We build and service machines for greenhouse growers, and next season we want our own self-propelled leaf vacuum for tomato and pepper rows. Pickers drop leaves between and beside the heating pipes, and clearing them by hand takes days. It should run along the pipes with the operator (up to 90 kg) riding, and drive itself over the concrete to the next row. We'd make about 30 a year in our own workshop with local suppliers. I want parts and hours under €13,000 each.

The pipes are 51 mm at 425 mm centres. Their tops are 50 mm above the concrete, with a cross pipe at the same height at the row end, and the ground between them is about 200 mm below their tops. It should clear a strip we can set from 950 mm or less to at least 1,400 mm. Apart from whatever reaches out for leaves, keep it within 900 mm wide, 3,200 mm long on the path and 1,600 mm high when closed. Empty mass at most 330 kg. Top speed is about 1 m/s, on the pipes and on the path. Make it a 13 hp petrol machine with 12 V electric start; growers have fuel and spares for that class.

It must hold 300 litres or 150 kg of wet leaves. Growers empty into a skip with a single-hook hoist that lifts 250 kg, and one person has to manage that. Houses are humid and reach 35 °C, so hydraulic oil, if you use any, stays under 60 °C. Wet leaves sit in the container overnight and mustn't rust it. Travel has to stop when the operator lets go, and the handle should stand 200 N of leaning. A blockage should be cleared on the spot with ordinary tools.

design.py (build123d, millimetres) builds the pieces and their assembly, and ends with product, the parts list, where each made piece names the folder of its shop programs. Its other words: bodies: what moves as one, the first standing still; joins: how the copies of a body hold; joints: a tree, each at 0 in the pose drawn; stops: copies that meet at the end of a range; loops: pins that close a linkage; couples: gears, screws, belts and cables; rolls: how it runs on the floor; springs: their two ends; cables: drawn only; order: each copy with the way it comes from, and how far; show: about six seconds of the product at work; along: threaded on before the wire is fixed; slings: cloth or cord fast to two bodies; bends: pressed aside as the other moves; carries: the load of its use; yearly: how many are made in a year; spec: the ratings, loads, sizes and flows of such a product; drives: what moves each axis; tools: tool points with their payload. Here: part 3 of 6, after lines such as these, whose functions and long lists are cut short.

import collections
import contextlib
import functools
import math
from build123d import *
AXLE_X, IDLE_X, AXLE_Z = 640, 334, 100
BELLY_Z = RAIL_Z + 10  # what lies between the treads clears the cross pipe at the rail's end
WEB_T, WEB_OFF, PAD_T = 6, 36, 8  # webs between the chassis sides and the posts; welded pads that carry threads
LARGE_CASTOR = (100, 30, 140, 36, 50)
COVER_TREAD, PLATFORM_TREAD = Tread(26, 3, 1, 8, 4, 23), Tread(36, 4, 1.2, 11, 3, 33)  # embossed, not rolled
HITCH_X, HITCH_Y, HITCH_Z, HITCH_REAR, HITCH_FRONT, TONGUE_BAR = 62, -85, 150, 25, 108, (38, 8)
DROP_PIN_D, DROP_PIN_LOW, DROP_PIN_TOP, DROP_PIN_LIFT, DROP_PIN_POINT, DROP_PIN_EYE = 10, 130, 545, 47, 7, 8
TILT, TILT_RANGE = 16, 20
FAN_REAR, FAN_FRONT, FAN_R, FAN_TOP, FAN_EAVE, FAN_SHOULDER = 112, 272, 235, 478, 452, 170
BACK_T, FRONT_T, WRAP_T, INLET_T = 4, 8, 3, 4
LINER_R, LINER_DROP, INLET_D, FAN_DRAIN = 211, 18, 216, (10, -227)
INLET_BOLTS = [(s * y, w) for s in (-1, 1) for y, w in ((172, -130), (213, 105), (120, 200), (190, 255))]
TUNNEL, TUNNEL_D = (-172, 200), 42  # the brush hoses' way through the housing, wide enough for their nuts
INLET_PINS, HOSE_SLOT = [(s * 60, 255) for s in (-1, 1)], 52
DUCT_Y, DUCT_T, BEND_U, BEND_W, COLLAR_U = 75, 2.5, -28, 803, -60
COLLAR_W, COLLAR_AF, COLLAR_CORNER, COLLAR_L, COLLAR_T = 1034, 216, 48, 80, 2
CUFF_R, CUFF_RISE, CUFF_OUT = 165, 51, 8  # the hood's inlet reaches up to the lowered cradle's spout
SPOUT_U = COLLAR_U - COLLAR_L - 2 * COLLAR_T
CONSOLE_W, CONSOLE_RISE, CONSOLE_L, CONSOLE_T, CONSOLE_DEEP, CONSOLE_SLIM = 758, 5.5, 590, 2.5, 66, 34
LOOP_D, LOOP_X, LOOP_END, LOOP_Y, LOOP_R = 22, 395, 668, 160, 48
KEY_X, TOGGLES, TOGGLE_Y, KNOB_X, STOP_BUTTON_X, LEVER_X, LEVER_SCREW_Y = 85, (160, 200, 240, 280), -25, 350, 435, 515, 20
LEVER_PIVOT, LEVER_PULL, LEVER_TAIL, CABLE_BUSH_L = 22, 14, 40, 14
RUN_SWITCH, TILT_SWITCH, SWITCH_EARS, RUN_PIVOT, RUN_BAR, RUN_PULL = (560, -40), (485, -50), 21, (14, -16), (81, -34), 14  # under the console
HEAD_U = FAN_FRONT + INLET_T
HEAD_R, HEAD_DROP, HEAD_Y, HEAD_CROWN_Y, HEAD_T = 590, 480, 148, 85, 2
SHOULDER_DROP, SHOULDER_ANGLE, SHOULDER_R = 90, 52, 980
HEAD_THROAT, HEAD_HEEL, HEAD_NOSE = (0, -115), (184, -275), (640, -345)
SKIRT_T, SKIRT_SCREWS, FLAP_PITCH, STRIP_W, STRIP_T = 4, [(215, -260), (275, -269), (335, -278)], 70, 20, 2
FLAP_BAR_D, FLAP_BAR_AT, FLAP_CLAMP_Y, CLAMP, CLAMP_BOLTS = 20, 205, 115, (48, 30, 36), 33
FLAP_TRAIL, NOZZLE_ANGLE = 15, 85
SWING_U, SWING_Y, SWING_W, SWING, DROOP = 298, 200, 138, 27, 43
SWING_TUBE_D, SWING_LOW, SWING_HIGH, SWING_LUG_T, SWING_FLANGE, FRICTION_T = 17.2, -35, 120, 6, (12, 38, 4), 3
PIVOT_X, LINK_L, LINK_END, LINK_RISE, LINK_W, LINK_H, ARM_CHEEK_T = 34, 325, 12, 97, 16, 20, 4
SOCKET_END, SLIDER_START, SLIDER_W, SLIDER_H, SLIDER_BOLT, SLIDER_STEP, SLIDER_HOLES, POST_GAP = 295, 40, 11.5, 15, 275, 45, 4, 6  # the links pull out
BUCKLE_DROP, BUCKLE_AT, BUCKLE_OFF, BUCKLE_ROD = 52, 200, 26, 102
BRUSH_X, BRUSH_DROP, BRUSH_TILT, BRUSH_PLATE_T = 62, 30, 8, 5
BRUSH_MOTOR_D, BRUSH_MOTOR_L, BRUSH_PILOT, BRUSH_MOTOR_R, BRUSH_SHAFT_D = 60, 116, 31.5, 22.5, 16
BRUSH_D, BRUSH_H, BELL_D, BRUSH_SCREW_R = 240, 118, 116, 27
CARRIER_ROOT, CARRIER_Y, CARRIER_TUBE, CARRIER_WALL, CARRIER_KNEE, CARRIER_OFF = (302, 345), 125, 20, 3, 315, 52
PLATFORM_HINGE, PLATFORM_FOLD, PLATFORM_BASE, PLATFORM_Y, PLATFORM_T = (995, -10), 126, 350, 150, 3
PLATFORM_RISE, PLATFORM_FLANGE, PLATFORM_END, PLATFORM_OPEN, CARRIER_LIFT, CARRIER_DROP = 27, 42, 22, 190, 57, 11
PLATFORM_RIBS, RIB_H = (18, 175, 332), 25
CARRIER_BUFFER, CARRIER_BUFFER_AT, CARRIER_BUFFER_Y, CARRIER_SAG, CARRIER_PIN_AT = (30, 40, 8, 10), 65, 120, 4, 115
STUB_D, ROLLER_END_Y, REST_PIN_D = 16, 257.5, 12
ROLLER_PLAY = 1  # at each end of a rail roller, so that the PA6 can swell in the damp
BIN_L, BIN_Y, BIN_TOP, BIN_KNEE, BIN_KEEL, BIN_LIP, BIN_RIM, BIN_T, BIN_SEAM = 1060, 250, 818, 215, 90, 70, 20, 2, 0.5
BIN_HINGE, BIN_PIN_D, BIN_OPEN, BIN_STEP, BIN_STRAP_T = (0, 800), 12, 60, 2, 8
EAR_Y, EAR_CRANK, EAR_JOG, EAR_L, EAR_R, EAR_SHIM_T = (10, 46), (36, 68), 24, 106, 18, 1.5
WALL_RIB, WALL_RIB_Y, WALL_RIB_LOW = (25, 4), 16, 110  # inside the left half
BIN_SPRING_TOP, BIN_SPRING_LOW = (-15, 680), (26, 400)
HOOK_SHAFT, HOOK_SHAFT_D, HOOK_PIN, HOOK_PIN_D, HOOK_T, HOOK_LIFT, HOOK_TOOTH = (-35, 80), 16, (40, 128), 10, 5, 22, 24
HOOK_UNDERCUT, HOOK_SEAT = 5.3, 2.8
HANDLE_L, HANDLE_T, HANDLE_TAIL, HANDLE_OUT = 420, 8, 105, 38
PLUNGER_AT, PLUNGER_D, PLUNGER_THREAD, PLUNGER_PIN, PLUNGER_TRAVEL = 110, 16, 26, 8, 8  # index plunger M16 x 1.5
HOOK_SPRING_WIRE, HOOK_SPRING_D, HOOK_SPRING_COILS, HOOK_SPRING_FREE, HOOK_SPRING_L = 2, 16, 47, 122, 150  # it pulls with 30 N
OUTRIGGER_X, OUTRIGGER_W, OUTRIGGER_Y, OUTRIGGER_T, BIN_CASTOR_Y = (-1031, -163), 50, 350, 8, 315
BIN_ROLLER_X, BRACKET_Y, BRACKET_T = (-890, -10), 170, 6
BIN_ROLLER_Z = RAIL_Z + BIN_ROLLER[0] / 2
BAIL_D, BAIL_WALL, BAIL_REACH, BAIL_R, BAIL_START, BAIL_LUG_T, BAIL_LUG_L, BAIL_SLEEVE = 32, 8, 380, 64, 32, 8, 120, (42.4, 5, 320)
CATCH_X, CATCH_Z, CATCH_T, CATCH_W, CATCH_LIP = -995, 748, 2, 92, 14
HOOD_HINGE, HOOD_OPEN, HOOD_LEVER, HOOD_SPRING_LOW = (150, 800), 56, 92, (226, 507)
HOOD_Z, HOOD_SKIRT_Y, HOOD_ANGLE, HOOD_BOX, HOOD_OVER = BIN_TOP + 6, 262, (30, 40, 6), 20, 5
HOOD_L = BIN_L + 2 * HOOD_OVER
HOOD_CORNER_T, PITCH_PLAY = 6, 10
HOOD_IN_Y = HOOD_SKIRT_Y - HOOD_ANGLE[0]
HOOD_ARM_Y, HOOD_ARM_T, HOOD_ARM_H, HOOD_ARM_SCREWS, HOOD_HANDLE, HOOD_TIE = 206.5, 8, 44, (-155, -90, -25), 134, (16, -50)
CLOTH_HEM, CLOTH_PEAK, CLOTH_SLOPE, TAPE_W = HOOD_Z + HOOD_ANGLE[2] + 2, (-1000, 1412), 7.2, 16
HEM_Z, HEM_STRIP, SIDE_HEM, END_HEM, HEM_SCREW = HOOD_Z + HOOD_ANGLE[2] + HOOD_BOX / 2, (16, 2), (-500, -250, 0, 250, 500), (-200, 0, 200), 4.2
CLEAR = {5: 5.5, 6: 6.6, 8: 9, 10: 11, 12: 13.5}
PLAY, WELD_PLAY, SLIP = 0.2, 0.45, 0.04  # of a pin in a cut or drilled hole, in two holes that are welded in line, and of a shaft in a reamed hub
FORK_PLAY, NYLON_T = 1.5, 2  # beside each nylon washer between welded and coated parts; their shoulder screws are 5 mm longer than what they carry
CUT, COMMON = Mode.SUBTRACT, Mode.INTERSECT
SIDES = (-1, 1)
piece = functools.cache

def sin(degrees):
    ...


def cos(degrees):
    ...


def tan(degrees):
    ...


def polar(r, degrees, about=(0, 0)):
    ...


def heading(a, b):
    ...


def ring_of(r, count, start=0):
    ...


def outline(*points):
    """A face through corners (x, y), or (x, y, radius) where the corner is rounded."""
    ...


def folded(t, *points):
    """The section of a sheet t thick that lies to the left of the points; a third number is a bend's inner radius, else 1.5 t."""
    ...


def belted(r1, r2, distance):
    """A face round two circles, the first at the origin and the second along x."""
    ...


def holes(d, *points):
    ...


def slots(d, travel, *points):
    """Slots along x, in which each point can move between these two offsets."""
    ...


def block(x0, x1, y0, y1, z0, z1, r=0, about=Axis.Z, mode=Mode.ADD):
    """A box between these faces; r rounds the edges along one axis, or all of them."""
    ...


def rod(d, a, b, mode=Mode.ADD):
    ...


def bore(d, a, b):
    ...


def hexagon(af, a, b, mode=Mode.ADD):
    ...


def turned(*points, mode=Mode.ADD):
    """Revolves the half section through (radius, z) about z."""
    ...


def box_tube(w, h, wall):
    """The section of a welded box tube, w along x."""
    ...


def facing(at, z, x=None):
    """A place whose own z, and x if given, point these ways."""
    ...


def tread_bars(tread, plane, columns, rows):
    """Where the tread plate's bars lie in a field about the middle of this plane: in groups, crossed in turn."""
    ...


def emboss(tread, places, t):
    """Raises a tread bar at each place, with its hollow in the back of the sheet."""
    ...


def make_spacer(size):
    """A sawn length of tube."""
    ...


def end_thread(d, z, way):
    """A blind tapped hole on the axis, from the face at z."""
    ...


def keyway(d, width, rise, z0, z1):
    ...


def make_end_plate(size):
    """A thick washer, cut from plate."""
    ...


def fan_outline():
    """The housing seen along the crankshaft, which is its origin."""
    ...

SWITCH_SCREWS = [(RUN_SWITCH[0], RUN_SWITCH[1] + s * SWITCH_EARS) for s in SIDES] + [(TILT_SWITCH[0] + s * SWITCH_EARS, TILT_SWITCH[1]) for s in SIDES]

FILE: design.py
@piece
def make_console():
    """Its top is z = 0, from the duct forward."""
    with BuildPart() as console:
        with BuildSketch(Plane.YZ.offset(-20)):
            add(folded(CONSOLE_T, (DUCT_Y, -CONSOLE_DEEP), (DUCT_Y, 0), (-DUCT_Y, 0), (-DUCT_Y, -CONSOLE_DEEP)))
        extrude(amount=CONSOLE_L + 20)
        with BuildSketch(Plane.XZ):
            add(outline((0, 0), (0, -8), (-CONSOLE_DEEP * tan(CONSOLE_RISE), -CONSOLE_DEEP), (LOOP_X, -CONSOLE_SLIM), (CONSOLE_L, 8 - CONSOLE_SLIM, 6), (CONSOLE_L, 0)))
        extrude(amount=DUCT_Y, both=True, mode=COMMON)
        with BuildSketch():
            with Locations((KEY_X, 0), (KNOB_X, 0), (STOP_BUTTON_X, 0)):
                Circle(22.3 / 2)
            with Locations(*[(x, TOGGLE_Y) for x in TOGGLES]):
                Circle(12.2 / 2)
            with Locations(*[(LEVER_X, s * LEVER_SCREW_Y) for s in SIDES], *SWITCH_SCREWS):
                Circle(CLEAR[5] / 2)
            with Locations((LEVER_X - LEVER_TAIL, 0)):
                Circle(CLEAR[8] / 2)  # the release cable
        extrude(amount=-CONSOLE_T, mode=CUT)
    return console.part


LOOP_PATH = [(0, -DUCT_Y, 0), (0, -LOOP_Y, 0), (LOOP_END - LOOP_X, -LOOP_Y, 0), (LOOP_END - LOOP_X, LOOP_Y, 0), (0, LOOP_Y, 0), (0, DUCT_Y, 0)]


def bent_tube(points, radius, d, wall):
    with BuildLine(mode=Mode.PRIVATE) as path:
        FilletPolyline(*points, radius=radius)
    section = Plane(points[0], z_dir=Vector(points[1]) - Vector(points[0]))
    add(Solid.sweep(Face(Wire.make_circle(d / 2, section), [Wire.make_circle(d / 2 - wall, section)]), path.wire()))


@piece
def make_handle_loop():
    with BuildPart() as loop:
        bent_tube(LOOP_PATH, LOOP_R, LOOP_D, 2)
    return loop.part


@piece
def make_panel_head(kind):
    """The front of a 22 mm panel device, with its threaded neck."""
    with BuildPart() as head:
        rod(22, (0, 0, -14), (0, 0, 0))
        if kind == "stop":
            turned((0, 0), (15, 0), (15, 11), (10, 11), (10, 18), (20, 18), (20, 30, 7), (0, 33))
        elif kind == "key":
            turned((0, 0), (15, 0), (14, 9), (0, 9))
            block(-10, 10, -1.5, 1.5, 9, 26, r=5, about=Axis.Y)
        else:
            turned((0, 0), (15, 0), (15, 5), (8, 5), (8, 14), (17, 16), (17, 27, 4), (0, 27))
    return head.part


@piece
def make_contact_block():
    with BuildPart() as contacts:
        rod(29, (0, 0, 0), (0, 0, 7))
        block(-19, 19, -14, 14, 7, 40, r=2)
        bore(22, (0, 0, 0), (0, 0, 13))
    return contacts.part


@piece
def make_toggle_switch():
    with BuildPart() as switch:
        block(-8, 8, -14, 14, 0, 24, r=1)
        rod(12, (0, 0, 0), (0, 0, -11))
    return switch.part


@piece
def make_toggle_boot():
    with BuildPart() as boot:
        hexagon(16, (0, 0, 0), (0, 0, 5))
        turned((0, 5), (8, 5), (7.5, 12), (3.5, 15), (3, 26, 2.5), (0, 26))
        bore(12, (0, 0, 0), (0, 0, 9))
    return boot.part


@piece
def make_release_base():
    with BuildPart() as base:
        block(-13, 13, -28, 28, 0, 4, r=5)
        block(-9, 9, -11, 11, 4, LEVER_PIVOT + 8, r=4, about=Axis.Y)
        block(-9, 9, -6.2, 6.2, 4, LEVER_PIVOT + 8, mode=CUT)
        rod(6, (0, -11, LEVER_PIVOT), (0, 11, LEVER_PIVOT))
        for s in SIDES:
            bore(CLEAR[5], (0, s * LEVER_SCREW_Y, 0), (0, s * LEVER_SCREW_Y, 4))
    return base.part


@piece
def make_release_lever():
    """The wire hangs on its tail: pressing the knob down draws it 9.7 mm out of its sheath."""
    with BuildPart() as lever:
        with BuildSketch(Plane.XZ):
            add(outline((-LEVER_TAIL - 6, -4, 3), (0, -7), (110, -2), (110, 6), (0, 7), (-LEVER_TAIL - 6, 4, 3)))
            holes(6.1, (0, 0))
        extrude(amount=6, both=True)
        with Locations((116, 0, 2)):
            Sphere(13)
    return lever.part


@piece
def make_cable_bush():
    """The sheath seats in it from below."""
    with BuildPart() as bush:
        hexagon(13, (0, 0, 0), (0, 0, 4))
        rod(8, (0, 0, -CABLE_BUSH_L), (0, 0, 0))
        bore(5.2, (0, 0, -CABLE_BUSH_L), (0, 0, -4))
        bore(3, (0, 0, -4), (0, 0, 4))
    return bush.part


def switch_case(length, deep):
    """It hangs under z = 0 by two ears that lie along y."""
    block(-7, 7, -SWITCH_EARS - 6, SWITCH_EARS + 6, -4, 0, r=5)
    block(-length / 2, length / 2, -12, 12, -deep, 0, r=3)
    for s in SIDES:
        bore(CLEAR[5], (0, s * SWITCH_EARS, -4), (0, s * SWITCH_EARS, 0))


@piece
def make_run_switch():
    x, z = RUN_PIVOT
    with BuildPart() as switch:
        switch_case(44, 24)
        block(x - 10, 22, -5.2, 5.2, -24, z + 9, mode=CUT)
        rod(6, (x, -12, z), (x, 12, z))
    return switch.part


@piece
def make_run_lever():
    """Its bar lies under the handle's grip, where the fingers of either hand pull it up."""
    x, z = RUN_BAR
    with BuildPart() as lever:
        with BuildSketch(Plane.XZ):
            add(belted(7, 4, math.hypot(x, z)).rotate(Axis.Z, heading((0, 0), RUN_BAR)))
            holes(6.1, (0, 0))
        extrude(amount=5, both=True)
        rod(10, (x, -RUN_SWITCH[1] - LOOP_Y + LOOP_R, z), (x, -RUN_SWITCH[1] + LOOP_Y - LOOP_R, z))
    return lever.part


@piece
def make_tilt_switch():
    with BuildPart() as switch:
        switch_case(24, 18)
    return switch.part


# ---------------------------------------------------------------- pickup head: its origin is the middle of the inlet

HEAD_CENTRE = Vector(0, 0, -HEAD_DROP)
FLOOR_ANGLE = heading(HEAD_THROAT, HEAD_HEEL)
FLOOR_L = math.dist(HEAD_THROAT, HEAD_HEEL)
NOZZLE = polar(HEAD_R + HEAD_T, NOZZLE_ANGLE, (0, -HEAD_DROP))
CLAMP_HOLES = [(FLAP_BAR_AT + a * CLAMP_BOLTS / 2, s * FLAP_CLAMP_Y) for s in SIDES for a in SIDES]


@piece
def make_inlet_cover():
    """It hangs on two pins while its screws go in or out, and the brush hoses leave by the slot, so no oil line is opened to take it off."""
    with BuildPart() as cover:
        with BuildSketch(Plane.YZ):
            add(fan_outline())
            holes(INLET_D, (0, 0))
            slots(HOSE_SLOT, (-FAN_R, 0), TUNNEL)
            holes(REST_PIN_D + WELD_PLAY, *INLET_PINS)
            holes(CLEAR[8], *INLET_BOLTS)
        extrude(amount=-INLET_T)
    return cover.part


@piece
def head_room():
    """The room inside the head: a rolled crown, two rolled shoulders that lean in, and flat cheeks."""
    out = Vector(cos(SHOULDER_ANGLE), 0, sin(SHOULDER_ANGLE))
    with BuildPart() as room:
        with BuildSketch(Plane.XZ):
            add(outline(HEAD_THROAT, HEAD_HEEL, HEAD_NOSE, (HEAD_NOSE[0], 200), (0, 200)))
            with Locations((0, -HEAD_DROP)):
                Circle(HEAD_R, mode=COMMON)
        extrude(amount=HEAD_Y, both=True)
        for s in SIDES:
            down = (Vector(0, s * (HEAD_Y - HEAD_CROWN_Y), 0) - out * SHOULDER_DROP).normalized()
            normal = (Vector(0, s * SHOULDER_DROP, 0) + out * (HEAD_Y - HEAD_CROWN_Y)).normalized()
            axis = HEAD_CENTRE + out * HEAD_R + Vector(0, s * HEAD_CROWN_Y, 0) - normal * SHOULDER_R
            add(Solid.make_cylinder(SHOULDER_R, 3000, Plane(axis - down * 1500, -normal, down)), mode=COMMON)
    return room.part


def head_skin(kind, side):
    """The room's face of that kind on the left (1) or right (-1), or in the middle (0)."""
    return next(f for f in head_room().faces().filter_by(kind) if round(f.normal_at().Y) == side)


@piece
def make_head_crown():
    with BuildPart() as crown:
        thicken(head_skin(GeomType.CYLINDER, 0), HEAD_T)
        bore(CLEAR[10] - 0.5, (NOZZLE[0], 0, NOZZLE[1] + 1), (NOZZLE[0] - 6 * cos(NOZZLE_ANGLE), 0, NOZZLE[1] + 1 - 6 * sin(NOZZLE_ANGLE)))
    return crown.part


@piece
def make_head_shoulder_left():
    with BuildPart() as shoulder:
        thicken(head_skin(GeomType.CYLINDER, 1), HEAD_T)
    return shoulder.part


@piece
def make_head_shoulder_right():
    with BuildPart() as shoulder:
        thicken(head_skin(GeomType.CYLINDER, -1), HEAD_T)
    return shoulder.part


@piece
def make_head_cheek():
    with BuildPart() as cheek:
        extrude(Pos(0, -HEAD_Y - HEAD_T / 2) * head_skin(GeomType.PLANE, 1), HEAD_T)
        for x, z in SKIRT_SCREWS:
            bore(CLEAR[6], (x, -HEAD_T, z), (x, HEAD_T, z))
    return cheek.part


@piece
def make_head_floor():
    with BuildPart() as floor:
        with BuildSketch():
            Rectangle(FLOOR_L, 2 * HEAD_Y, align=(Align.MIN, Align.CENTER))
            holes(CLEAR[6], *CLAMP_HOLES)
        extrude(amount=HEAD_T)
    return floor.part


@piece
def make_skirt():
    (x0, z0), (x1, z1) = SKIRT_SCREWS[0], SKIRT_SCREWS[-1]
    with BuildPart() as skirt:
        with BuildSketch(Plane.XZ):
            add(outline((x0 - 20, z0 + 17, 4), (x0 - 55, z0 - 62, 10), (x1 - 45, z1 - 130, 20), (x1 + 10, z1 - 130, 10), (x1 + 20, z1 + 11, 4)))
            holes(CLEAR[6], *SKIRT_SCREWS)
        extrude(amount=SKIRT_T / 2, both=True)
    return skirt.part


@piece
def make_clamp_strip(pitch):
    with BuildPart() as strip:
        with BuildSketch():
            RectangleRounded(2 * pitch + 28, STRIP_W, 3)
            holes(CLEAR[6], *[(k * pitch, 0) for k in (-1, 0, 1)])
        extrude(amount=STRIP_T)
    return strip.part


def make_skirt_strip():
    return make_clamp_strip(math.dist(*SKIRT_SCREWS[:2]))


def make_flap_strip():
    return make_clamp_strip(FLAP_PITCH)


FLAP_HOLES = [(k * FLAP_PITCH, 32) for k in (-1, 0, 1)]


@piece
def make_flap_bar():
    with BuildPart() as bar:
        with BuildSketch(Plane.YZ):
            Circle(FLAP_BAR_D / 2)
            Circle(FLAP_BAR_D / 2 - 2, mode=CUT)
        extrude(amount=HEAD_Y - 4, both=True)
    return bar.part


@piece
def make_flap_fin():
    half = FLAP_CLAMP_Y - CLAMP[1] / 2 - 6
    with BuildPart() as fin:
        with BuildSketch():
            add(outline((-half, FLAP_BAR_D / 2), (half, FLAP_BAR_D / 2), (half, 46, 4), (-half, 46, 4)))
            holes(CLEAR[6], *FLAP_HOLES)
        extrude(amount=2, both=True)
    return fin.part


@piece
def make_flap():
    half, wide = FLAP_CLAMP_Y - CLAMP[1] / 2 - 6, HEAD_Y - 4
    with BuildPart() as flap:
        with BuildSketch():
            add(outline((-half, 18, 3), (half, 18, 3), (half, 42, 5), (wide, 42, 5), (wide, 112, 10), (-wide, 112, 10), (-wide, 42, 5), (-half, 42, 5)))
            holes(CLEAR[6], *FLAP_HOLES)
        extrude(amount=SKIRT_T)
    return flap.part


@piece
def make_pipe_clamp_half():
    with BuildPart() as half:
        block(-CLAMP[0] / 2, CLAMP[0] / 2, -CLAMP[1] / 2, CLAMP[1] / 2, 0.3, CLAMP[2] / 2, r=8)
        bore(FLAP_BAR_D, (0, -CLAMP[1], 0), (0, CLAMP[1], 0))
        for s in SIDES:
            bore(CLEAR[6], (s * CLAMP_BOLTS / 2, 0, 0), (s * CLAMP_BOLTS / 2, 0, CLAMP[2]))
    return half.part


# ---------------------------------------------------------------- brush arms

ARM_GAP = SWING_TUBE_D / 2
ARM_PIVOTS = [(PIVOT_X, 0), (PIVOT_X, LINK_RISE), (PIVOT_X, -BUCKLE_DROP)]
LIFT_STOP = (PIVOT_X + 24, (LINK_H + HOOK_PIN_D) / 2)  # the lower link meets it when level
BUCKLE_EYE = polar(BUCKLE_OFF, -DROOP - 90, polar(BUCKLE_AT, -DROOP))  # from the lower link's pivot
BUCKLE_L, BUCKLE_LONGEST = math.dist((0, -BUCKLE_DROP), BUCKLE_EYE), math.hypot(BUCKLE_AT, BUCKLE_DROP - BUCKLE_OFF)


@piece
def make_swing_lug():
    back = HEAD_U - SWING_U
    with BuildPart() as lug:
        with BuildSketch():
            add(outline((back, -20), (20, -20, 19), (20, 20, 19), (back, 20)))
            holes(12 + WELD_PLAY, (0, 0))
        extrude(amount=SWING_LUG_T)
    return lug.part


@piece
def make_swing_tube():
    with BuildPart() as tube:
        with BuildSketch(Plane.XY.offset(SWING_LOW + SWING_FLANGE[2])):
            Circle(SWING_TUBE_D / 2)
            Circle(SWING_TUBE_D / 2 - 2.3, mode=CUT)
        extrude(amount=SWING_HIGH - SWING_LOW - 2 * SWING_FLANGE[2])
    return tube.part


def make_swing_flange():
    """It bears on a friction washer: drawn to 12 kN, the bolt holds the arm with 65 N m."""
    return make_end_plate(SWING_FLANGE)


@piece
def make_swing_cheek():
    front, (x, z) = PIVOT_X + 13, LIFT_STOP
    with BuildPart() as cheek:
        with BuildSketch(Plane.XZ):
            add(outline((-4, SWING_LOW + 4, 3), (PIVOT_X - 13, SWING_LOW + 4, 3), (PIVOT_X - 13, -BUCKLE_DROP - 13, 10), (front, -BUCKLE_DROP - 13, 10),
                        (front, -12, 10), (x + 11, z - 8, 8), (x + 11, z + 8, 8), (front, z + 26, 10), (front, SWING_HIGH - 6, 10), (-4, SWING_HIGH - 6, 3)))
            holes(8 + WELD_PLAY, *ARM_PIVOTS)
            holes(HOOK_PIN_D + PLAY, LIFT_STOP)
        extrude(amount=ARM_CHEEK_T / 2, both=True)
    return cheek.part


def link_holes(pivot, bolts):
    for d, x in [(8 + PLAY, pivot)] + [(CLEAR[5], x) for x in bolts]:
        bore(d, (x, -LINK_W, 0), (x, LINK_W, 0))

SLIDER_BOLTS = [SLIDER_BOLT - k * SLIDER_STEP for k in range(SLIDER_HOLES)]


@piece
def make_lower_link():
    with BuildPart() as link:
        with BuildSketch(Plane.YZ.offset(-LINK_END)):
            add(box_tube(LINK_W, LINK_H, 2))
        extrude(amount=SOCKET_END + LINK_END)
        link_holes(0, [SLIDER_BOLT])
    return link.part


@piece
def make_upper_link():
    with BuildPart() as link:
        with BuildSketch(Plane.YZ.offset(-LINK_END)):
            Circle(LINK_W / 2)
            Circle(LINK_W / 2 - 2, mode=CUT)
        extrude(amount=SOCKET_END + LINK_END)
        link_holes(0, [SLIDER_BOLT])
    return link.part


@piece
def make_lower_slider():
    with BuildPart() as slider:
        with BuildSketch(Plane.YZ.offset(SLIDER_START)):
            RectangleRounded(SLIDER_W, SLIDER_H, 1)
        extrude(amount=LINK_L + LINK_END - SLIDER_START)
        link_holes(LINK_L, SLIDER_BOLTS)
    return slider.part


@piece
def make_upper_slider():
    with BuildPart() as slider:
        with BuildSketch(Plane.YZ.offset(SLIDER_START)):
            Circle(SLIDER_W / 2)
        extrude(amount=LINK_L + LINK_END - SLIDER_START)
        link_holes(LINK_L, SLIDER_BOLTS)
    return slider.part


@piece
def make_buckle_lug():
    with BuildPart() as lug:
        with BuildSketch(Plane.XZ):
            add(outline((-12, -12, 10), (12, -12, 10), (18, BUCKLE_OFF + 3, 3), (-18, BUCKLE_OFF + 3, 3)))
            holes(8 + WELD_PLAY, (0, 0))
        extrude(amount=ARM_CHEEK_T / 2, both=True)
    return lug.part


def buckle_eye(length):
    rod(20, (0, -7.5, 0), (0, 7.5, 0))
    rod(10, (0, 0, 0), (length, 0, 0))
    bore(8.1, (0, -8, 0), (0, 8, 0))


@piece
def make_turnbuckle_body():
    with BuildPart() as body:
        block(34, 120, -6.5, 6.5, -12, 12, r=8, about=Axis.Y)
        block(48, BUCKLE_LONGEST - BUCKLE_ROD + 3, -7, 7, -6.5, 6.5, mode=CUT)
        buckle_eye(58)
        bore(10.1, (90, 0, 0), (120, 0, 0))
    return body.part


@piece
def make_turnbuckle_eye():
    with BuildPart() as eye:
        buckle_eye(BUCKLE_ROD)
        rod(12.6, (BUCKLE_ROD - 3, 0, 0), (BUCKLE_ROD, 0, 0))  # its captive end
    return eye.part


BRUSH_SEAT = polar(BRUSH_X, -BRUSH_TILT, (0, -BRUSH_DROP + 6))  # the motor's face, from the lower link's outer pivot
BRUSH_MOTOR_SCREWS, BRUSH_SCREWS = ring_of(BRUSH_MOTOR_R, 3), ring_of(BRUSH_SCREW_R, 3, 60)
BRUSH_HUB_TOP, BRUSH_HUB_L = -BRUSH_PLATE_T - 8, 24


@piece
def make_brush_post_cheek():
    sole = lambda x: (x, BRUSH_SEAT[1] + (BRUSH_SEAT[0] - x) * tan(BRUSH_TILT))
    with BuildPart() as cheek:
        with BuildSketch(Plane.XZ):
            add(outline(sole(-13), sole(24), (24, LINK_RISE + 14, 8), (-13, LINK_RISE + 14, 10)))
            holes(8 + WELD_PLAY, (0, 0), (0, LINK_RISE))
        extrude(amount=ARM_CHEEK_T / 2, both=True)
    return cheek.part


@piece
def make_brush_motor_plate():
    with BuildPart() as plate:
        with BuildSketch():
            add(belted(35, 18, BRUSH_X - 4).rotate(Axis.Z, 180))
            holes(BRUSH_PILOT + PLAY, (0, 0))
            holes(CLEAR[6], *BRUSH_MOTOR_SCREWS)
        extrude(amount=-BRUSH_PLATE_T)
    return plate.part


@piece
def make_brush_motor():
    r = BRUSH_MOTOR_D / 2
    with BuildPart() as motor:
        turned((8.05, 20), (8.05, -4), (BRUSH_PILOT / 2, -4), (BRUSH_PILOT / 2, 0), (r, 0), (r, 66), (r - 1.5, 67), (r - 1.5, 90), (r, 91), (r, BRUSH_MOTOR_L, 3), (0, BRUSH_MOTOR_L), (0, 20))
        for s in SIDES:
            hexagon(17, (0, s * 14, BRUSH_MOTOR_L), (0, s * 14, BRUSH_MOTOR_L + 16))
        for x, y in BRUSH_MOTOR_SCREWS:
            bore(6, (x, y, 0), (x, y, 12))
    return motor.part


@piece
def make_brush_motor_shaft():
    end = BRUSH_HUB_TOP - BRUSH_HUB_L + 1
    with BuildPart() as shaft:
        rod(BRUSH_SHAFT_D - SLIP, (0, 0, end), (0, 0, 19.9))
        rod(20, (0, 0, BRUSH_HUB_TOP), (0, 0, -4.2))
        block(0, BRUSH_SHAFT_D / 2 + 2, -2.5, 2.5, end + 2, BRUSH_HUB_TOP - 2)
        bore(6, (0, 0, end), (0, 0, end + 16))
    return shaft.part


@piece
def make_brush_hub():
    r = BRUSH_SHAFT_D / 2
    with BuildPart() as hub:
        turned((r + 0.5, 0), (r, -0.5), (r, -BRUSH_HUB_L), (15, -BRUSH_HUB_L), (16, 1 - BRUSH_HUB_L), (16, -8), (36, -8), (36, -1), (35, 0))
        keyway(BRUSH_SHAFT_D, 5, 2.3, -BRUSH_HUB_L, 0)
        for x, y in BRUSH_SCREWS:
            bore(6, (x, y, 0), (x, y, -8))
    return hub.part


@piece
def make_brush_bell():
    """The brush's moulded back; its rim shuts twine out of the motor."""
    r = BELL_D / 2
    with BuildPart() as bell:
        turned((16.2, -8), (37, -8), (37, 5), (41, 5), (r, -12, 20), (r, -36), (38, -36), (38, -16), (16.2, -16))
        for x, y in BRUSH_SCREWS:
            bore(CLEAR[6], (x, y, -16), (x, y, -8))
    return bell.part


@piece
def make_brush_bristles():
    with BuildPart() as bristles:
        turned((39, -36), (BELL_D / 2 - 1, -36), (BELL_D / 2 + 4, -44), (39, -44))
        for count, root, tip, start in ((30, BELL_D / 2 - 7, BRUSH_D / 2 - 8, 0), (15, 44, 84, 6)):
            tuft = Solid.make_loft([Wire.make_circle(r, Plane((x, 0, z))) for r, x, z in ((4.4, root, -44), (9, tip, -BRUSH_H))], ruled=True)
            add([tuft.rotate(Axis.Z, start + 360 * k / count) for k in range(count)], clean=False)
    return bristles.part


# ---------------------------------------------------------------- folding platform

CARRIER_LUG_IN, CARRIER_LUG_T = CARRIER_Y + CARRIER_TUBE / 2 + FORK_PLAY + NYLON_T, 8
CARRIER_END = polar(CARRIER_OFF, PLATFORM_FOLD + 90, PLATFORM_HINGE)
CARRIER_CORNER = polar(CARRIER_KNEE, PLATFORM_FOLD, CARRIER_END)
CARRIER_SLOPE, CARRIER_L = heading(CARRIER_ROOT, CARRIER_CORNER), math.dist(CARRIER_ROOT, CARRIER_CORNER)
CARRIER_MITRE = (CARRIER_SLOPE - PLATFORM_FOLD + 180) / 2
CARRIER_REST = polar((CARRIER_TUBE + REST_PIN_D) / 2, CARRIER_SLOPE - CARRIER_DROP - 90, polar(CARRIER_PIN_AT, CARRIER_SLOPE - CARRIER_DROP))
BUFFER_SEAT = CARRIER_TUBE / 2 + CARRIER_BUFFER[1] - CARRIER_SAG  # under the arm's middle
BRACE_AT, BRACE_LEAN, BRACE_L = 85, 55, 70
CARRIER_PADS, PAD_HOLE_D, PLATFORM_PAD_H = (60, 280), 8, 15
EAR_T = 5
PLATFORM_REST = polar(PLATFORM_FLANGE - PLATFORM_RISE + REST_PIN_D / 2, -PLATFORM_OPEN - 90, polar(35, -PLATFORM_OPEN))


@piece
def make_carrier_lug():
    back, (x, z) = HEAD_U - CARRIER_ROOT[0], CARRIER_REST
    with BuildPart() as lug:
        with BuildSketch(Plane.XZ):
            add(outline((back, 24), (12, 18, 10), (x + 18, z + 8, 12), (x + 12, z - 16, 10), (back, z - 6)))
            holes(10 + PLAY, (0, 0))
            holes(REST_PIN_D + PLAY, CARRIER_REST)
        extrude(amount=CARRIER_LUG_T / 2, both=True)
    return lug.part


@piece
def make_buffer_tab():
    root = CARRIER_LUG_IN - CARRIER_BUFFER_Y
    with BuildPart() as tab:
        with BuildSketch():
            add(outline((-16, root), (-16, -15, 12), (16, -15, 12), (16, root)))
            holes(CARRIER_BUFFER[2], (0, 0))
        extrude(amount=-PAD_T)
    return tab.part


@piece
def make_short_pin(d, length):
    r = d / 2
    with BuildPart() as pin:
        turned((0, 0), (r, 0), (r, length - 1), (r - 1, length), (0, length))
    return pin.part


def make_rest_pin():
    return make_short_pin(REST_PIN_D, 30)


def make_hood_stop():
    return make_short_pin(REST_PIN_D, 14)


def make_lift_stop():
    return make_short_pin(HOOK_PIN_D, 26)


def make_latch_pin():
    return make_short_pin(HOOK_PIN_D, 20)


def mitred_tube(start, end, start_mitre=0, end_mitre=0, wall=1.5):
    """A length of the carrier's square tube along x, its ends cut in the xz plane."""
    with BuildSketch(Plane.YZ.offset(start - 30), mode=Mode.PRIVATE) as section:
        add(box_tube(CARRIER_TUBE, CARRIER_TUBE, wall))
    add(Solid.extrude(section.sketch.face(), (end - start + 60, 0, 0)))
    cuts = outline(*[(x + z * tan(a), z) for x, a, z in ((start, start_mitre, 11), (start, start_mitre, -11), (end, end_mitre, -11), (end, end_mitre, 11))])
    add(Solid.extrude(Plane.XZ.offset(-11) * cuts, (0, -22, 0)), mode=COMMON)


@piece
def make_carrier_arm():
    with BuildPart() as arm:
        mitred_tube(-14, CARRIER_L, end_mitre=CARRIER_MITRE, wall=CARRIER_WALL)
        bore(10 + PLAY, (0, -11, 0), (0, 11, 0))
    return arm.part


@piece
def make_carrier_leg():
    with BuildPart() as leg:
        mitred_tube(0, CARRIER_KNEE - CARRIER_TUBE / 2, start_mitre=-CARRIER_MITRE)
        for x in CARRIER_PADS:
            bore(PAD_HOLE_D, (CARRIER_KNEE - x, 0, 0), (CARRIER_KNEE - x, 0, 11))
    return leg.part


@piece
def make_carrier_brace():
    with BuildPart() as brace:
        mitred_tube(0, BRACE_L, start_mitre=BRACE_LEAN - 90)
    return brace.part


@piece
def make_carrier_tie():
    with BuildPart() as tie:
        mitred_tube(CARRIER_TUBE / 2 - CARRIER_Y, CARRIER_Y - CARRIER_TUBE / 2)
    return tie.part


@piece
def make_carrier_end():
    with BuildPart() as end:
        mitred_tube(-PLATFORM_Y - 1, PLATFORM_Y + 1)
    return end.part


@piece
def make_carrier_ear():
    with BuildPart() as ear:
        with BuildSketch(Plane.XZ):
            add(outline((-17, -17, 16), (17, -17, 16), (17, CARRIER_OFF + 14, 5), (-17, CARRIER_OFF + 14, 5), (-48, 30, 12)))
            holes(STUB_D + WELD_PLAY, (0, 0))
            holes(REST_PIN_D + PLAY, PLATFORM_REST)
        extrude(amount=EAR_T / 2, both=True)
    return ear.part


@piece
def make_platform_pad():
    with BuildPart() as pad:
        r = PAD_HOLE_D / 2
        turned((0, -8), (r - 1, -8), (r + 0.7, -1.6), (r, -1.6), (r, 0), (10, 0), (10, PLATFORM_PAD_H, 2), (0, PLATFORM_PAD_H))
    return pad.part


def platform_bars():
    return tread_bars(PLATFORM_TREAD, Plane((PLATFORM_BASE / 2, 0, PLATFORM_RISE)), 10, 6)


@piece
def make_platform(bars=True):
    """Drawn as the operator stands on it; its origin lies on the axle that is its hinge."""
    low = PLATFORM_RISE - PLATFORM_FLANGE
    with BuildPart() as platform:
        with BuildSketch(Plane.YZ.offset(-PLATFORM_END)):
            add(folded(PLATFORM_T, (PLATFORM_Y, low), (PLATFORM_Y, PLATFORM_RISE), (-PLATFORM_Y, PLATFORM_RISE), (-PLATFORM_Y, low)))
        extrude(amount=PLATFORM_BASE + 2 * PLATFORM_END)
        for x in (0, PLATFORM_BASE):
            bore(STUB_D + PLAY, (x, -PLATFORM_Y, 0), (x, PLATFORM_Y, 0))
        if bars:
            emboss(PLATFORM_TREAD, platform_bars(), PLATFORM_T)
    return platform.part


@piece
def make_platform_rib():
    y, top = PLATFORM_Y - PLATFORM_T, PLATFORM_RISE - PLATFORM_T
    with BuildPart() as rib:
        with BuildSketch(Plane.YZ):
            add(outline((-y, top - RIB_H), (y, top - RIB_H), (y, top - 5), (y - 5, top), (5 - y, top), (-y, top - 5)))
        extrude(amount=PLATFORM_T / 2, both=True)
    return rib.part


@piece
def make_platform_axle():
    end = ROLLER_END_Y + ROLLER_PLAY
    with BuildPart() as axle:
        rod(STUB_D, (0, 0, -end), (0, 0, end))
        for s in SIDES:
            end_thread(8, s * end, -s)
    return axle.part


# ---------------------------------------------------------------- container: sections are seen from the front, with y = 0 in the seam

KEEL_Y = BIN_SEAM + BIN_T


def floor_z(y):
    """The height of the V floor's underside."""
    return BIN_KEEL + (abs(y) - KEEL_Y) * (BIN_KNEE - BIN_KEEL) / (BIN_Y - KEEL_Y)


def floor_y(z):
    return KEEL_Y + (z - BIN_KEEL) * (BIN_Y - KEEL_Y) / (BIN_KNEE - BIN_KEEL)


HOOK_ANGLE, HOOK_REACH, HOOK_BACK = heading(HOOK_SHAFT, HOOK_PIN), math.dist(HOOK_SHAFT, HOOK_PIN), 22
HOOK_STOP = polar(HOOK_BACK + HOOK_PIN_D / 2, HOOK_ANGLE + HOOK_LIFT + 90, polar(55, HOOK_ANGLE + HOOK_LIFT, HOOK_SHAFT))
HOOK_REST = polar(15 + HOOK_PIN_D / 2 + PLAY, HOOK_ANGLE - 90, polar(20, HOOK_ANGLE, HOOK_SHAFT))  # it holds the hooks in the pins' way while the halves are open
HOOK_X, HINGE_IN = BIN_STRAP_T + 1, EAR_JOG - BIN_STEP
HINGE_OUT, BAIL_WASHER_T = HINGE_IN + 35, 5  # the shoulder screw's length
BAIL_LUG_X = HINGE_OUT - BAIL_WASHER_T - PLAY - BAIL_LUG_T
HANDLE_TIP_R, RIM_STRIP = 9, (11, BIN_Y - BIN_RIM)
BAIL_X = BAIL_LUG_X + BAIL_LUG_T + BAIL_D / 2
BAIL_HANG = math.degrees(math.acos((BIN_Y + BAIL_SLEEVE[0] / 2) / BAIL_REACH))  # it hangs against the left wall
BAIL_SWING = 180 + 2 * BAIL_HANG


@piece
def make_shell(step):
    with BuildPart() as shell:
        with BuildSketch(Plane.YZ):
            add(folded(BIN_T, (KEEL_Y, BIN_LIP), (KEEL_Y, BIN_KEEL), (BIN_Y, BIN_KNEE), (BIN_Y, BIN_TOP), (BIN_Y - BIN_RIM, BIN_TOP)))
        extrude(amount=BIN_L / 2 - BIN_T - step, both=True)
    return shell.part


def make_shell_right():
    return make_shell(0)


def make_shell_left():
    """A little shorter, so that it swings behind the hinge straps."""
    return make_shell(BIN_STEP)


def end_wall(s):
    """Its corner above the hinge is cut away, so that the halves can open."""
    return outline((s * BIN_SEAM, BIN_KEEL), (s * KEEL_Y, BIN_KEEL), (s * BIN_Y, BIN_KNEE, 5), (s * BIN_Y, BIN_TOP, 5), (s * RIM_STRIP[0], BIN_TOP), (s * BIN_SEAM, BIN_HINGE[1] - 1))


@piece
def make_end_wall_right():
    with BuildPart() as wall:
        with BuildSketch(Plane.YZ):
            add(end_wall(-1))
            holes(CLEAR[8], BIN_SPRING_TOP)
        extrude(amount=BIN_T / 2, both=True)
    return wall.part


@piece
def make_end_wall_left():
    with BuildPart() as wall:
        with BuildSketch(Plane.YZ):
            add(end_wall(1))
            holes(HOOK_PIN_D + PLAY, HOOK_PIN)
            holes(CLEAR[8], BIN_SPRING_LOW)
        extrude(amount=BIN_T / 2, both=True)
    return wall.part


@piece
def make_rim_strip():
    """It carries the shell's rim on along an end wall, for the hood's seal."""
    with BuildPart() as strip:
        with BuildSketch():
            Rectangle(BIN_RIM - BIN_T, RIM_STRIP[1] - RIM_STRIP[0])
        extrude(amount=-BIN_T)
    return strip.part


@piece
def make_hinge_strap():
    """It covers the seam, and carries the right half's ear, the spring and the hooks' shaft. The hinge screw's tip reaches into its upper hole."""
    z, wide = BIN_HINGE[1], -EAR_Y[1] - 4
    with BuildPart() as strap:
        with BuildSketch(Plane.YZ):
            add(outline((wide, BIN_TOP - 4, 4), (wide, z - EAR_L - 8, 10), (-32, z - EAR_L - 36), (-32, 255), (-56, 215, 20), (-56, BELLY_Z, 16), (4, BELLY_Z, 10), (8, BIN_KEEL + 10, 8),
                        (8, z - 26), (16, z - 12, 6), (16, BIN_TOP - 4, 4)))
            holes(BIN_PIN_D, BIN_HINGE)
            holes(HOOK_SHAFT_D + PLAY, HOOK_SHAFT)
            holes(HOOK_PIN_D + PLAY, HOOK_STOP, HOOK_REST)
            holes(8, BIN_SPRING_TOP)
        extrude(amount=BIN_STRAP_T / 2, both=True)
    return strap.part


@piece
def make_hinge_ear(s):
    """Its foot lies on z = 0, below the hinge and to one side of the seam; it is cranked out to the hinge's screw. Each half has one of each hand."""
    (near, far), (top, foot) = EAR_Y, EAR_CRANK
    with BuildPart() as ear:
        with BuildSketch(Plane.YZ):
            add(folded(BIN_STRAP_T, (-EAR_L, 0), (-foot, 0), (-top, EAR_JOG), (EAR_R, EAR_JOG)))
        extrude(amount=far, both=True)
        with BuildSketch():
            add(outline((s * near, -EAR_L, 5), (s * far, -EAR_L, 5), (s * far, 8 - top), (s * 8, EAR_R, 14), (-s * EAR_R, EAR_R, 16), (-s * EAR_R, -10, 14), (s * near, 8 - top)))
            holes(BIN_PIN_D + PLAY, (0, 0))
        extrude(amount=EAR_JOG + BIN_STRAP_T, mode=COMMON)
    return ear.part


def make_hinge_ear_left():
    return make_hinge_ear(-1)


def make_hinge_ear_right():
    return make_hinge_ear(1)


@piece
def make_wall_rib():
    """Welded inside the left half's end wall, along its free edge, it takes the bending from the spring's stud and the ear."""
    deep, t = WALL_RIB
    with BuildPart() as rib:
        with BuildSketch(Plane.XZ):
            add(outline((0, WALL_RIB_LOW), (8, WALL_RIB_LOW, 3), (deep, WALL_RIB_LOW + 90), (deep, BIN_TOP - 40), (BIN_RIM - BIN_T, BIN_TOP - BIN_T), (0, BIN_TOP - BIN_T)))
        extrude(amount=t / 2, both=True)
    return rib.part


@piece
def make_pin_boss():
    with BuildPart() as boss:
        with BuildSketch():
            Circle(16)
            holes(HOOK_PIN_D + PLAY, (0, 0))
        extrude(amount=BIN_STRAP_T + BIN_STEP)
    return boss.part


@piece
def make_spring_pad():
    with BuildPart() as pad:
        with BuildSketch():
            RectangleRounded(26, 50, 5)
            holes(8, (0, 0))
        extrude(amount=BIN_STRAP_T + BIN_STEP)
    return pad.part


@piece
def make_outrigger_beam():
    top = LARGE_CASTOR[2] + OUTRIGGER_T
    with BuildPart() as beam:
        with BuildSketch(Plane.YZ):
            add(folded(OUTRIGGER_T, (OUTRIGGER_Y - 3, top), (floor_y(top), top), (floor_y(top - 16), top - 16)))
        extrude(amount=OUTRIGGER_W / 2, both=True)
        bore(CLEAR[12], (0, BIN_CASTOR_Y, LARGE_CASTOR[2]), (0, BIN_CASTOR_Y, top))
    return beam.part


@piece
def make_outrigger_stay():
    with BuildPart() as stay:
        with BuildSketch(Plane.YZ):
            add(folded(3, (BIN_Y, BIN_KNEE + 5), (OUTRIGGER_Y - 3, 180, 8), (OUTRIGGER_Y - 3, LARGE_CASTOR[2])))
        extrude(amount=OUTRIGGER_W / 2, both=True)
    return stay.part


@piece
def make_outrigger_brace():
    y = BIN_Y - 8
    with BuildPart() as brace:
        with BuildSketch(Plane.YZ):
            add(folded(3, (y, LARGE_CASTOR[2] + OUTRIGGER_T), (y, floor_z(y)), (y - 36, floor_z(y - 36))))
        extrude(amount=OUTRIGGER_W / 2 - 5, both=True)
    return brace.part


@piece
def make_roller_bracket():
    top = floor_z(BRACKET_Y) - BIN_ROLLER_Z
    with BuildPart() as bracket:
        with BuildSketch(Plane.XZ):
            add(outline((-62, top), (-20, -20, 18), (20, -20, 18), (20, 30, 20), (6, top)))
            holes(STUB_D + PLAY, (0, 0))
        extrude(amount=BRACKET_T / 2, both=True)
    return bracket.part


@piece
def make_roller_gusset():
    y = BRACKET_Y + BRACKET_T
    with BuildPart() as gusset:
        with BuildSketch(Plane.YZ):
            add(outline((y, BIN_ROLLER_Z + 42), (BIN_Y - 8, floor_z(BIN_Y - 8) - 6), (BIN_Y - 8, floor_z(BIN_Y - 8)), (y, floor_z(y))))
        extrude(amount=1.5, both=True)
    return gusset.part


@piece
def make_stub_axle():
    end = ROLLER_END_Y + ROLLER_PLAY - BRACKET_Y
    with BuildPart() as stub:
        turned((0, -4), (11, -4), (11, 0), (STUB_D / 2, 0), (STUB_D / 2, end - 1), (STUB_D / 2 - 1, end), (0, end))
        end_thread(8, end, -1)
    return stub.part


@piece
def make_tongue_plate():
    """It spreads the tongue's pull over the end wall, down to the floor's seam."""
    near, far = HITCH_Y + 27, HITCH_Y - 55
    with BuildPart() as plate:
        with BuildSketch(Plane.YZ):
            add(outline((near, floor_z(near) + 2, 4), (near, BIN_KNEE, 6), (far, BIN_KNEE, 20), (far, floor_z(far) + 2, 6)))
        extrude(amount=BIN_STRAP_T)
    return plate.part


@piece
def make_tongue():
    """Its shoulders meet the socket when the holes are in line. It has 4 mm of play up and down, so that unit and container each stand on their own wheels."""
    y, root, shoulder = TONGUE_BAR[0] / 2, BIN_STRAP_T - HITCH_X, HITCH_REAR - HITCH_X
    half = [(root, y + 8), (shoulder, y + 8, 2), (shoulder, y, 1), (4, y, 20), (42, 4, 4)]
    with BuildPart() as tongue:
        with BuildSketch():
            add(outline(*[(p[0], -p[1], *p[2:]) for p in half], *half[::-1]))
            holes(DROP_PIN_D + 2, (0, 0))
        extrude(amount=TONGUE_BAR[1] / 2, both=True)
    return tongue.part


@piece
def make_hook_shaft():
    with BuildPart() as shaft:
        rod(HOOK_SHAFT_D, (-BIN_L - HANDLE_OUT - HANDLE_T - 3, 0, 0), (HOOK_X + HOOK_T + 3, 0, 0))
    return shaft.part


@piece
def make_hook():
    """x points from its shaft to the pin that it holds. The nose lifts it over the pin as the halves shut.
    The tooth is undercut by 10 degrees: under load the pin moves 2 mm into its seat, and draws the hook down."""
    r = HOOK_PIN_D / 2
    throat, seat = HOOK_REACH + r, HOOK_REACH + r + HOOK_SEAT
    with BuildPart() as hook:
        with BuildSketch():
            add(outline((-15, -15, 14), (28, -15, 8), (52, r, 20), (seat, r, 2), (seat - HOOK_UNDERCUT, -HOOK_TOOTH, 1), (throat + 4, -HOOK_TOOTH), (throat + 44, -1, 3),
                        (throat + 20, HOOK_BACK, 10), (-15, HOOK_BACK, 18)))
            holes(HOOK_SHAFT_D + PLAY, (0, 0))
        extrude(amount=HOOK_T)
    return hook.part


@piece
def make_release_handle():
    """It stands upright on the rear wall and is pushed to the right, away from the seam; a cord in its hole pulls it from beside the skip.
    A spring on its tail holds the hooks down, and a plunger locks it to the strap."""
    with BuildPart() as handle:
        with BuildSketch():
            add(belted(17, 12, HANDLE_L))
            add(belted(17, HANDLE_TIP_R, HANDLE_TAIL).rotate(Axis.Z, 90))
            holes(HOOK_SHAFT_D + PLAY, (0, 0))
            holes(10, (HANDLE_L, 0))
            holes(6, (0, HANDLE_TAIL))
            holes(PLUNGER_D, (PLUNGER_AT, 0))
        extrude(amount=HANDLE_T / 2, both=True)
    return handle.part


@piece
def make_plunger_body():
    with BuildPart() as body:
        rod(PLUNGER_D, (0, 0, -PLUNGER_THREAD), (0, 0, 0))
        hexagon(19, (0, 0, 0), (0, 0, 8))
        bore(PLUNGER_PIN + 0.1, (0, 0, -PLUNGER_THREAD), (0, 0, 8))
        bore(PLUNGER_PIN + 3, (0, 0, -18), (0, 0, PLUNGER_TRAVEL - 15))
    return body.part


@piece
def make_plunger_pin():
    """Drawn back and turned, it stays back while the container is emptied and shut."""
    r, tip = PLUNGER_PIN / 2, -PLUNGER_THREAD - PLUNGER_TRAVEL
    with BuildPart() as pin:
        turned((0, tip), (r - 0.6, tip), (r, tip + 0.6), (r, -18), (r + 1.4, -18), (r + 1.4, -15), (r, -15), (r, 8.3),
               (9.5, 8.3), (9.5, 18, 6), (15.5, 26, 2), (15.5, 34, 4), (0, 37.3))
    return pin.part


@piece
def make_hook_spring():
    with BuildPart() as spring:
        with BuildSketch():
            Circle(HOOK_SPRING_D / 2)
            Circle(HOOK_SPRING_D / 2 - HOOK_SPRING_WIRE, mode=CUT)
        extrude(amount=HOOK_SPRING_L)
    return spring.part


@piece
def make_spring_lug():
    """Its origin lies on its lower edge, where the spring is hooked in."""
    wall = -HANDLE_OUT - HANDLE_T / 2
    with BuildPart() as lug:
        with BuildSketch():
            add(outline((wall, 0), (11, 0, 3), (11, 16, 6), (wall, 45)))
            holes(6, (0, 8))
        extrude(amount=HOOK_T / 2, both=True)
    return lug.part


BAIL_PATH = [(x, y, 0) for x, y in ((BIN_L / 2 + BAIL_X, BAIL_START), (BIN_L / 2 + BAIL_X, BAIL_REACH), (1, BAIL_REACH))]


@piece
def make_bail_half():
    """Thick-walled, to lift the full container from one hook: 150 MPa where it leaves the sleeve, a factor of 2.3 on yield."""
    with BuildPart() as half:
        bent_tube(BAIL_PATH, BAIL_R, BAIL_D, BAIL_WALL)
    return half.part


def make_bail_sleeve():
    return make_spacer(BAIL_SLEEVE)


@piece
def make_lifting_eye():
    with BuildPart() as eye:
        with BuildSketch():
            add(outline((-68, 0), (-53, 0), (0, 56, 14), (53, 0), (68, 0), (0, 73, 26)))
        extrude(amount=BAIL_LUG_T / 2, both=True)
    return eye.part


@piece
def make_bail_lug():
    """Its inner face lies at x = 0, and it reaches along y."""
    with BuildPart() as lug:
        with BuildSketch(Plane.YZ):
            add(outline((-EAR_R, -EAR_R, 16), (BAIL_LUG_L, -EAR_R, 8), (BAIL_LUG_L, EAR_R, 8), (-EAR_R, EAR_R, 16)))
            holes(BIN_PIN_D + PLAY, (0, 0))
        extrude(amount=BAIL_LUG_T)
    return lug.part


# Toggle latch: its back lies on z = 0 and its claw reaches along x
LATCH_PIVOT, LATCH_HOOK, LATCH_OPEN, LATCH_HOLES = (-52, 12), 38, 60, [(-25, -19), (-25, 19)]
CATCH_HOLES, CLINCH_HOLE_D = [(x, s * 33) for x in (12, 28) for s in SIDES], 6.4


@piece
def make_latch_pad():
    """A channel that stands on its edges and brings the latch out to the hood's skirt."""
    high, half = HOOD_SKIRT_Y - BIN_Y, 33
    with BuildPart() as pad:
        with BuildSketch(Plane.YZ.offset(-65)):
            add(folded(CATCH_T, (half, -high), (half, 0), (-half, 0), (-half, -high)))
        extrude(amount=76)
        for x, y in LATCH_HOLES:
            bore(CLINCH_HOLE_D, (x, y, 0), (x, y, -CATCH_T))
    return pad.part


@piece
def make_latch_base():
    x, z = LATCH_PIVOT
    with BuildPart() as base:
        block(-62, 6, -10.8, 10.8, 0, 2, r=3)
        block(-34, -16, -25, 25, 0, 2, r=7)
        with BuildSketch(Plane.XZ):
            add(outline((x - 6, 0), (-8, 0), (-8, z, 4), (x - 6, z + 6, 5)))
        extrude(amount=10.8, both=True)
        rod(5, (x, -13.5, z), (x, 13.5, z))
        for a, b in LATCH_HOLES:
            bore(CLEAR[5], (a, b, 0), (a, b, 2))
    return base.part


@piece
def make_latch_lever():
    """The ramp on its claw draws the hood down on the seal."""
    x, z = LATCH_PIVOT
    with BuildPart() as lever:
        with BuildSketch(Plane.XZ):
            add(outline((x - 8, z - 7, 6), (LATCH_HOOK, z - 5), (LATCH_HOOK + 4, z - 9), (LATCH_HOOK + 5, z - 9), (LATCH_HOOK + 5, z + 10, 6), (x - 8, z + 10, 6)))
            holes(5.1, LATCH_PIVOT)
        extrude(amount=13, both=True)
        block(x - 8, LATCH_HOOK + 0.1, -11, 11, 0, z + 8, mode=CUT)
        block(x - 8, x + 4, -11, 11, 0, z + 10, mode=CUT)
        block(LATCH_HOOK - 8, LATCH_HOOK + 0.1, -13, 13, 0, CATCH_LIP + 1, mode=CUT)
    return lever.part


@piece
def make_catch_plate():
    """The claw slides along its lip, as unit and container pitch on the coupling."""
    with BuildPart() as plate:
        with BuildSketch(Plane.XZ):
            add(folded(CATCH_T, (-CATCH_T, CATCH_LIP), (-CATCH_T, 0, 2), (38, 0)))
        extrude(amount=CATCH_W / 2, both=True)
        for x, y in CATCH_HOLES:
            bore(CLEAR[5], (x, y, 0), (x, y, CATCH_T))
    return plate.part


# ---------------------------------------------------------------- hood

HOOD_REAR, END_BAR_Z = -BIN_L - HOOD_OVER, HOOD_Z + (HOOD_BOX + 5) / 2
HOOD_END = -BIN_L - PITCH_PLAY - HOOD_CORNER_T
HEMS = {"Side hem strip": (SIDE_HEM, [facing((-BIN_L / 2, s * (HOOD_IN_Y + HOOD_BOX), HEM_Z), (0, s, 0), (1, 0, 0)) for s in SIDES]),
        "End hem strip": (END_HEM, [facing((x, 0, HEM_Z), (e, 0, 0), (0, 1, 0)) for x, e in ((HOOD_REAR, -1), (HOOD_OVER, 1))])}
HOOD_TAPER = [(20, -HOOD_ARM_H / 2), (HOOD_LEVER + 14, -12)]  # the lower edge of the arm's lever
HOOD_STOP = polar(REST_PIN_D / 2, heading(*HOOD_TAPER) - 90, polar(41, heading(*HOOD_TAPER), HOOD_TAPER[0]))
CATCH_SCREWS = [(CATCH_X + y, CATCH_Z + LATCH_HOOK + x) for x, y in CATCH_HOLES]


def hood_angle_section(s):
    wide, deep, t = HOOD_ANGLE
    return [(0, 0), (-s * wide, 0), (-s * wide, -t), (-s * t, -t), (-s * t, -deep), (0, -deep)]


@piece
def make_hood_angle(s):
    """Its outer corner runs along x; its skirt leaves the container 6 mm of play to each side."""
    t = HOOD_ANGLE[2]
    with BuildPart() as angle:
        with BuildSketch(Plane.YZ.offset(HOOD_END)):
            add(outline(*hood_angle_section(s)))
        extrude(amount=HOOD_OVER - HOOD_END)
        for x, z in [(x, HOOD_HINGE[1]) for x in HOOD_ARM_SCREWS] + CATCH_SCREWS:
            bore(5, (x, 0, z - HOOD_Z - t), (x, -s * t, z - HOOD_Z - t))
    return angle.part


def make_hood_angle_right():
    return make_hood_angle(-1)


def make_hood_angle_left():
    return make_hood_angle(1)


@piece
def make_hood_corner():
    """It shuts an angle's rear end, behind the container's corner. When the unit pitches forward by 0.7 degrees it meets that corner,
    and the hood ties unit and container into one beam: the idle rollers rise 4 mm at most, on flanges of 20."""
    wide, deep, t = HOOD_ANGLE
    with BuildPart() as corner:
        with BuildSketch(Plane.YZ):
            add(outline((-t, -t), (-wide, -t), (-wide, -deep, 6), (-t, -deep)))
        extrude(amount=HOOD_CORNER_T / 2, both=True)
    return corner.part


@piece
def make_hood_side_bar():
    with BuildPart() as bar:
        with BuildSketch(Plane.YZ):
            add(box_tube(HOOD_BOX, HOOD_BOX, 2))
        extrude(amount=HOOD_L / 2, both=True)
        for x in SIDE_HEM:
            bore(HEM_SCREW - 1, (x, 0, 0), (x, HOOD_BOX, 0))
    return bar.part


@piece
def make_hood_end_bar():
    with BuildPart() as bar:
        with BuildSketch(Plane.YZ):
            add(box_tube(HOOD_BOX, HOOD_BOX + 5, 2))
        extrude(amount=HOOD_IN_Y, both=True)
        for x in END_HEM:
            bore(HEM_SCREW - 1, (x, 0, HEM_Z - END_BAR_Z), (x, HOOD_BOX, HEM_Z - END_BAR_Z))
    return bar.part


@piece
def make_hem_strip(screws):
    with BuildPart() as strip:
        with BuildSketch():
            RectangleRounded(2 * screws[-1] + 50, HEM_STRIP[0], 3)
            holes(HEM_SCREW + 0.3, *[(x, 0) for x in screws])
        extrude(amount=HEM_STRIP[1])
    return strip.part


def make_side_hem_strip():
    return make_hem_strip(SIDE_HEM)


def make_end_hem_strip():
    return make_hem_strip(END_HEM)


@piece
def make_hood_handle():
    with BuildPart() as handle:
        with BuildSketch():
            add(folded(4, (0, HOOD_SKIRT_Y), (-HOOD_HANDLE, HOOD_SKIRT_Y, 60), (-HOOD_HANDLE, -HOOD_SKIRT_Y, 60), (0, -HOOD_SKIRT_Y)))
        extrude(amount=15, both=True)
    return handle.part


@piece
def make_hood_arm():
    """Drawn on the left, about the hinge; the right one is turned over."""
    x, rear, half, slim = HOOD_HINGE[0], HOOD_ARM_SCREWS[0] - 16 - HOOD_HINGE[0], HOOD_ARM_H / 2, 14
    inner = HOOD_ARM_Y - HOOD_ARM_T
    with BuildPart() as arm:
        with BuildSketch():
            add(folded(HOOD_ARM_T, (rear, HOOD_SKIRT_Y), (18 - x, HOOD_SKIRT_Y), (80 - x, inner), (HOOD_LEVER + 14, inner)))
        extrude(amount=half, both=True)
        with BuildSketch(Plane.XZ):
            edge = [(rear, -slim, 3), (-x, -half), HOOD_TAPER[0], (*HOOD_TAPER[1], 11)]
            add(outline(*edge, *[(p[0], -p[1], *p[2:]) for p in edge[::-1]]))
            holes(10 + PLAY, (0, 0))
            holes(8, (HOOD_LEVER, 0))
            holes(CLEAR[5], *[(a - x, 0) for a in HOOD_ARM_SCREWS])
        extrude(amount=-HOOD_SKIRT_Y - HOOD_ARM_T, mode=COMMON)
    return arm.part


@piece
def make_hood_tie():
    """It keeps the cranked arms from twisting."""
    with BuildPart() as tie:
        with BuildSketch():
            Circle(HOOD_TIE[0] / 2)
        extrude(amount=HOOD_ARM_Y - HOOD_ARM_T, both=True)
    return tie.part


@piece
def make_hood_seal():
    with BuildPart() as seal:
        with BuildSketch():
            Rectangle(BIN_L + 8, 2 * BIN_Y - 4)
            Rectangle(BIN_L - 28, 2 * BIN_Y - 40, mode=CUT)
        extrude(amount=1.5 * (BIN_TOP - HOOD_Z))  # foam, squeezed by a third
    return seal.part


CRADLE = Pos(AXLE_X, 0, AXLE_Z) * Rot(Y=-TILT)
SPOUT = CRADLE * Pos(SPOUT_U, 0, COLLAR_W)
CUFF = SPOUT * Pos(0, 0, CUFF_RISE)
CLOTH_FOOT, CLOTH_BROW = (HOOD_OVER, CLOTH_HEM + 24), (HOOD_OVER - 55, 1235)  # the front panel's straight part


def hood_profile():
    rear, front = HOOD_REAR, HOOD_OVER
    return outline((front, CLOTH_HEM), (*CLOTH_FOOT, 30), (*CLOTH_BROW, 70), (front - 190, 1400), (rear + 110, 1470),
                   (rear - 12, 1335, 110), (rear - 22, 1130, 900), (rear, CLOTH_HEM + 50, 100), (rear, CLOTH_HEM))


@piece
def hood_room(grown=0):
    """The inside of the blown-up hood, or with its arch grown by a thickness of cloth."""
    y, (peak_x, peak_z) = HOOD_IN_Y + HOOD_BOX, CLOTH_PEAK
    arch = [(y, -900), (y, -250, 700), (y - 38, -42, 110), (0, 6, 500)]
    with BuildPart() as room:
        with BuildSketch(Plane((peak_x, 0, peak_z), (0, 1, 0), (cos(CLOTH_SLOPE), 0, -sin(CLOTH_SLOPE)))):
            add(outline(*arch, *[(-p[0], *p[1:]) for p in arch[-2::-1]]))
            if grown:
                offset(amount=grown)
        extrude(amount=1300, both=True)
        with BuildSketch(Plane.XZ):
            add(hood_profile())
        extrude(amount=y + 1, both=True, mode=COMMON)
    return room.part


def is_canopy(face):
    normal = face.normal_at()
    return abs(normal.dot(Vector(cos(CLOTH_SLOPE), 0, -sin(CLOTH_SLOPE)))) < 1e-4 and (abs(normal.Y) > 1e-4 or face.center().Z > CLOTH_BROW[1])


def hood_skins():
    """A canopy from hem to hem, and the rear and front panels that are sewn into it."""
    faces = [f for f in hood_room().faces() if f.center().Z > CLOTH_HEM + 1]
    ends = [f for f in faces if not is_canopy(f)]
    return [f for f in faces if is_canopy(f)], [f for f in ends if f.center().X < -BIN_L / 2], [f for f in ends if f.center().X > -BIN_L / 2]
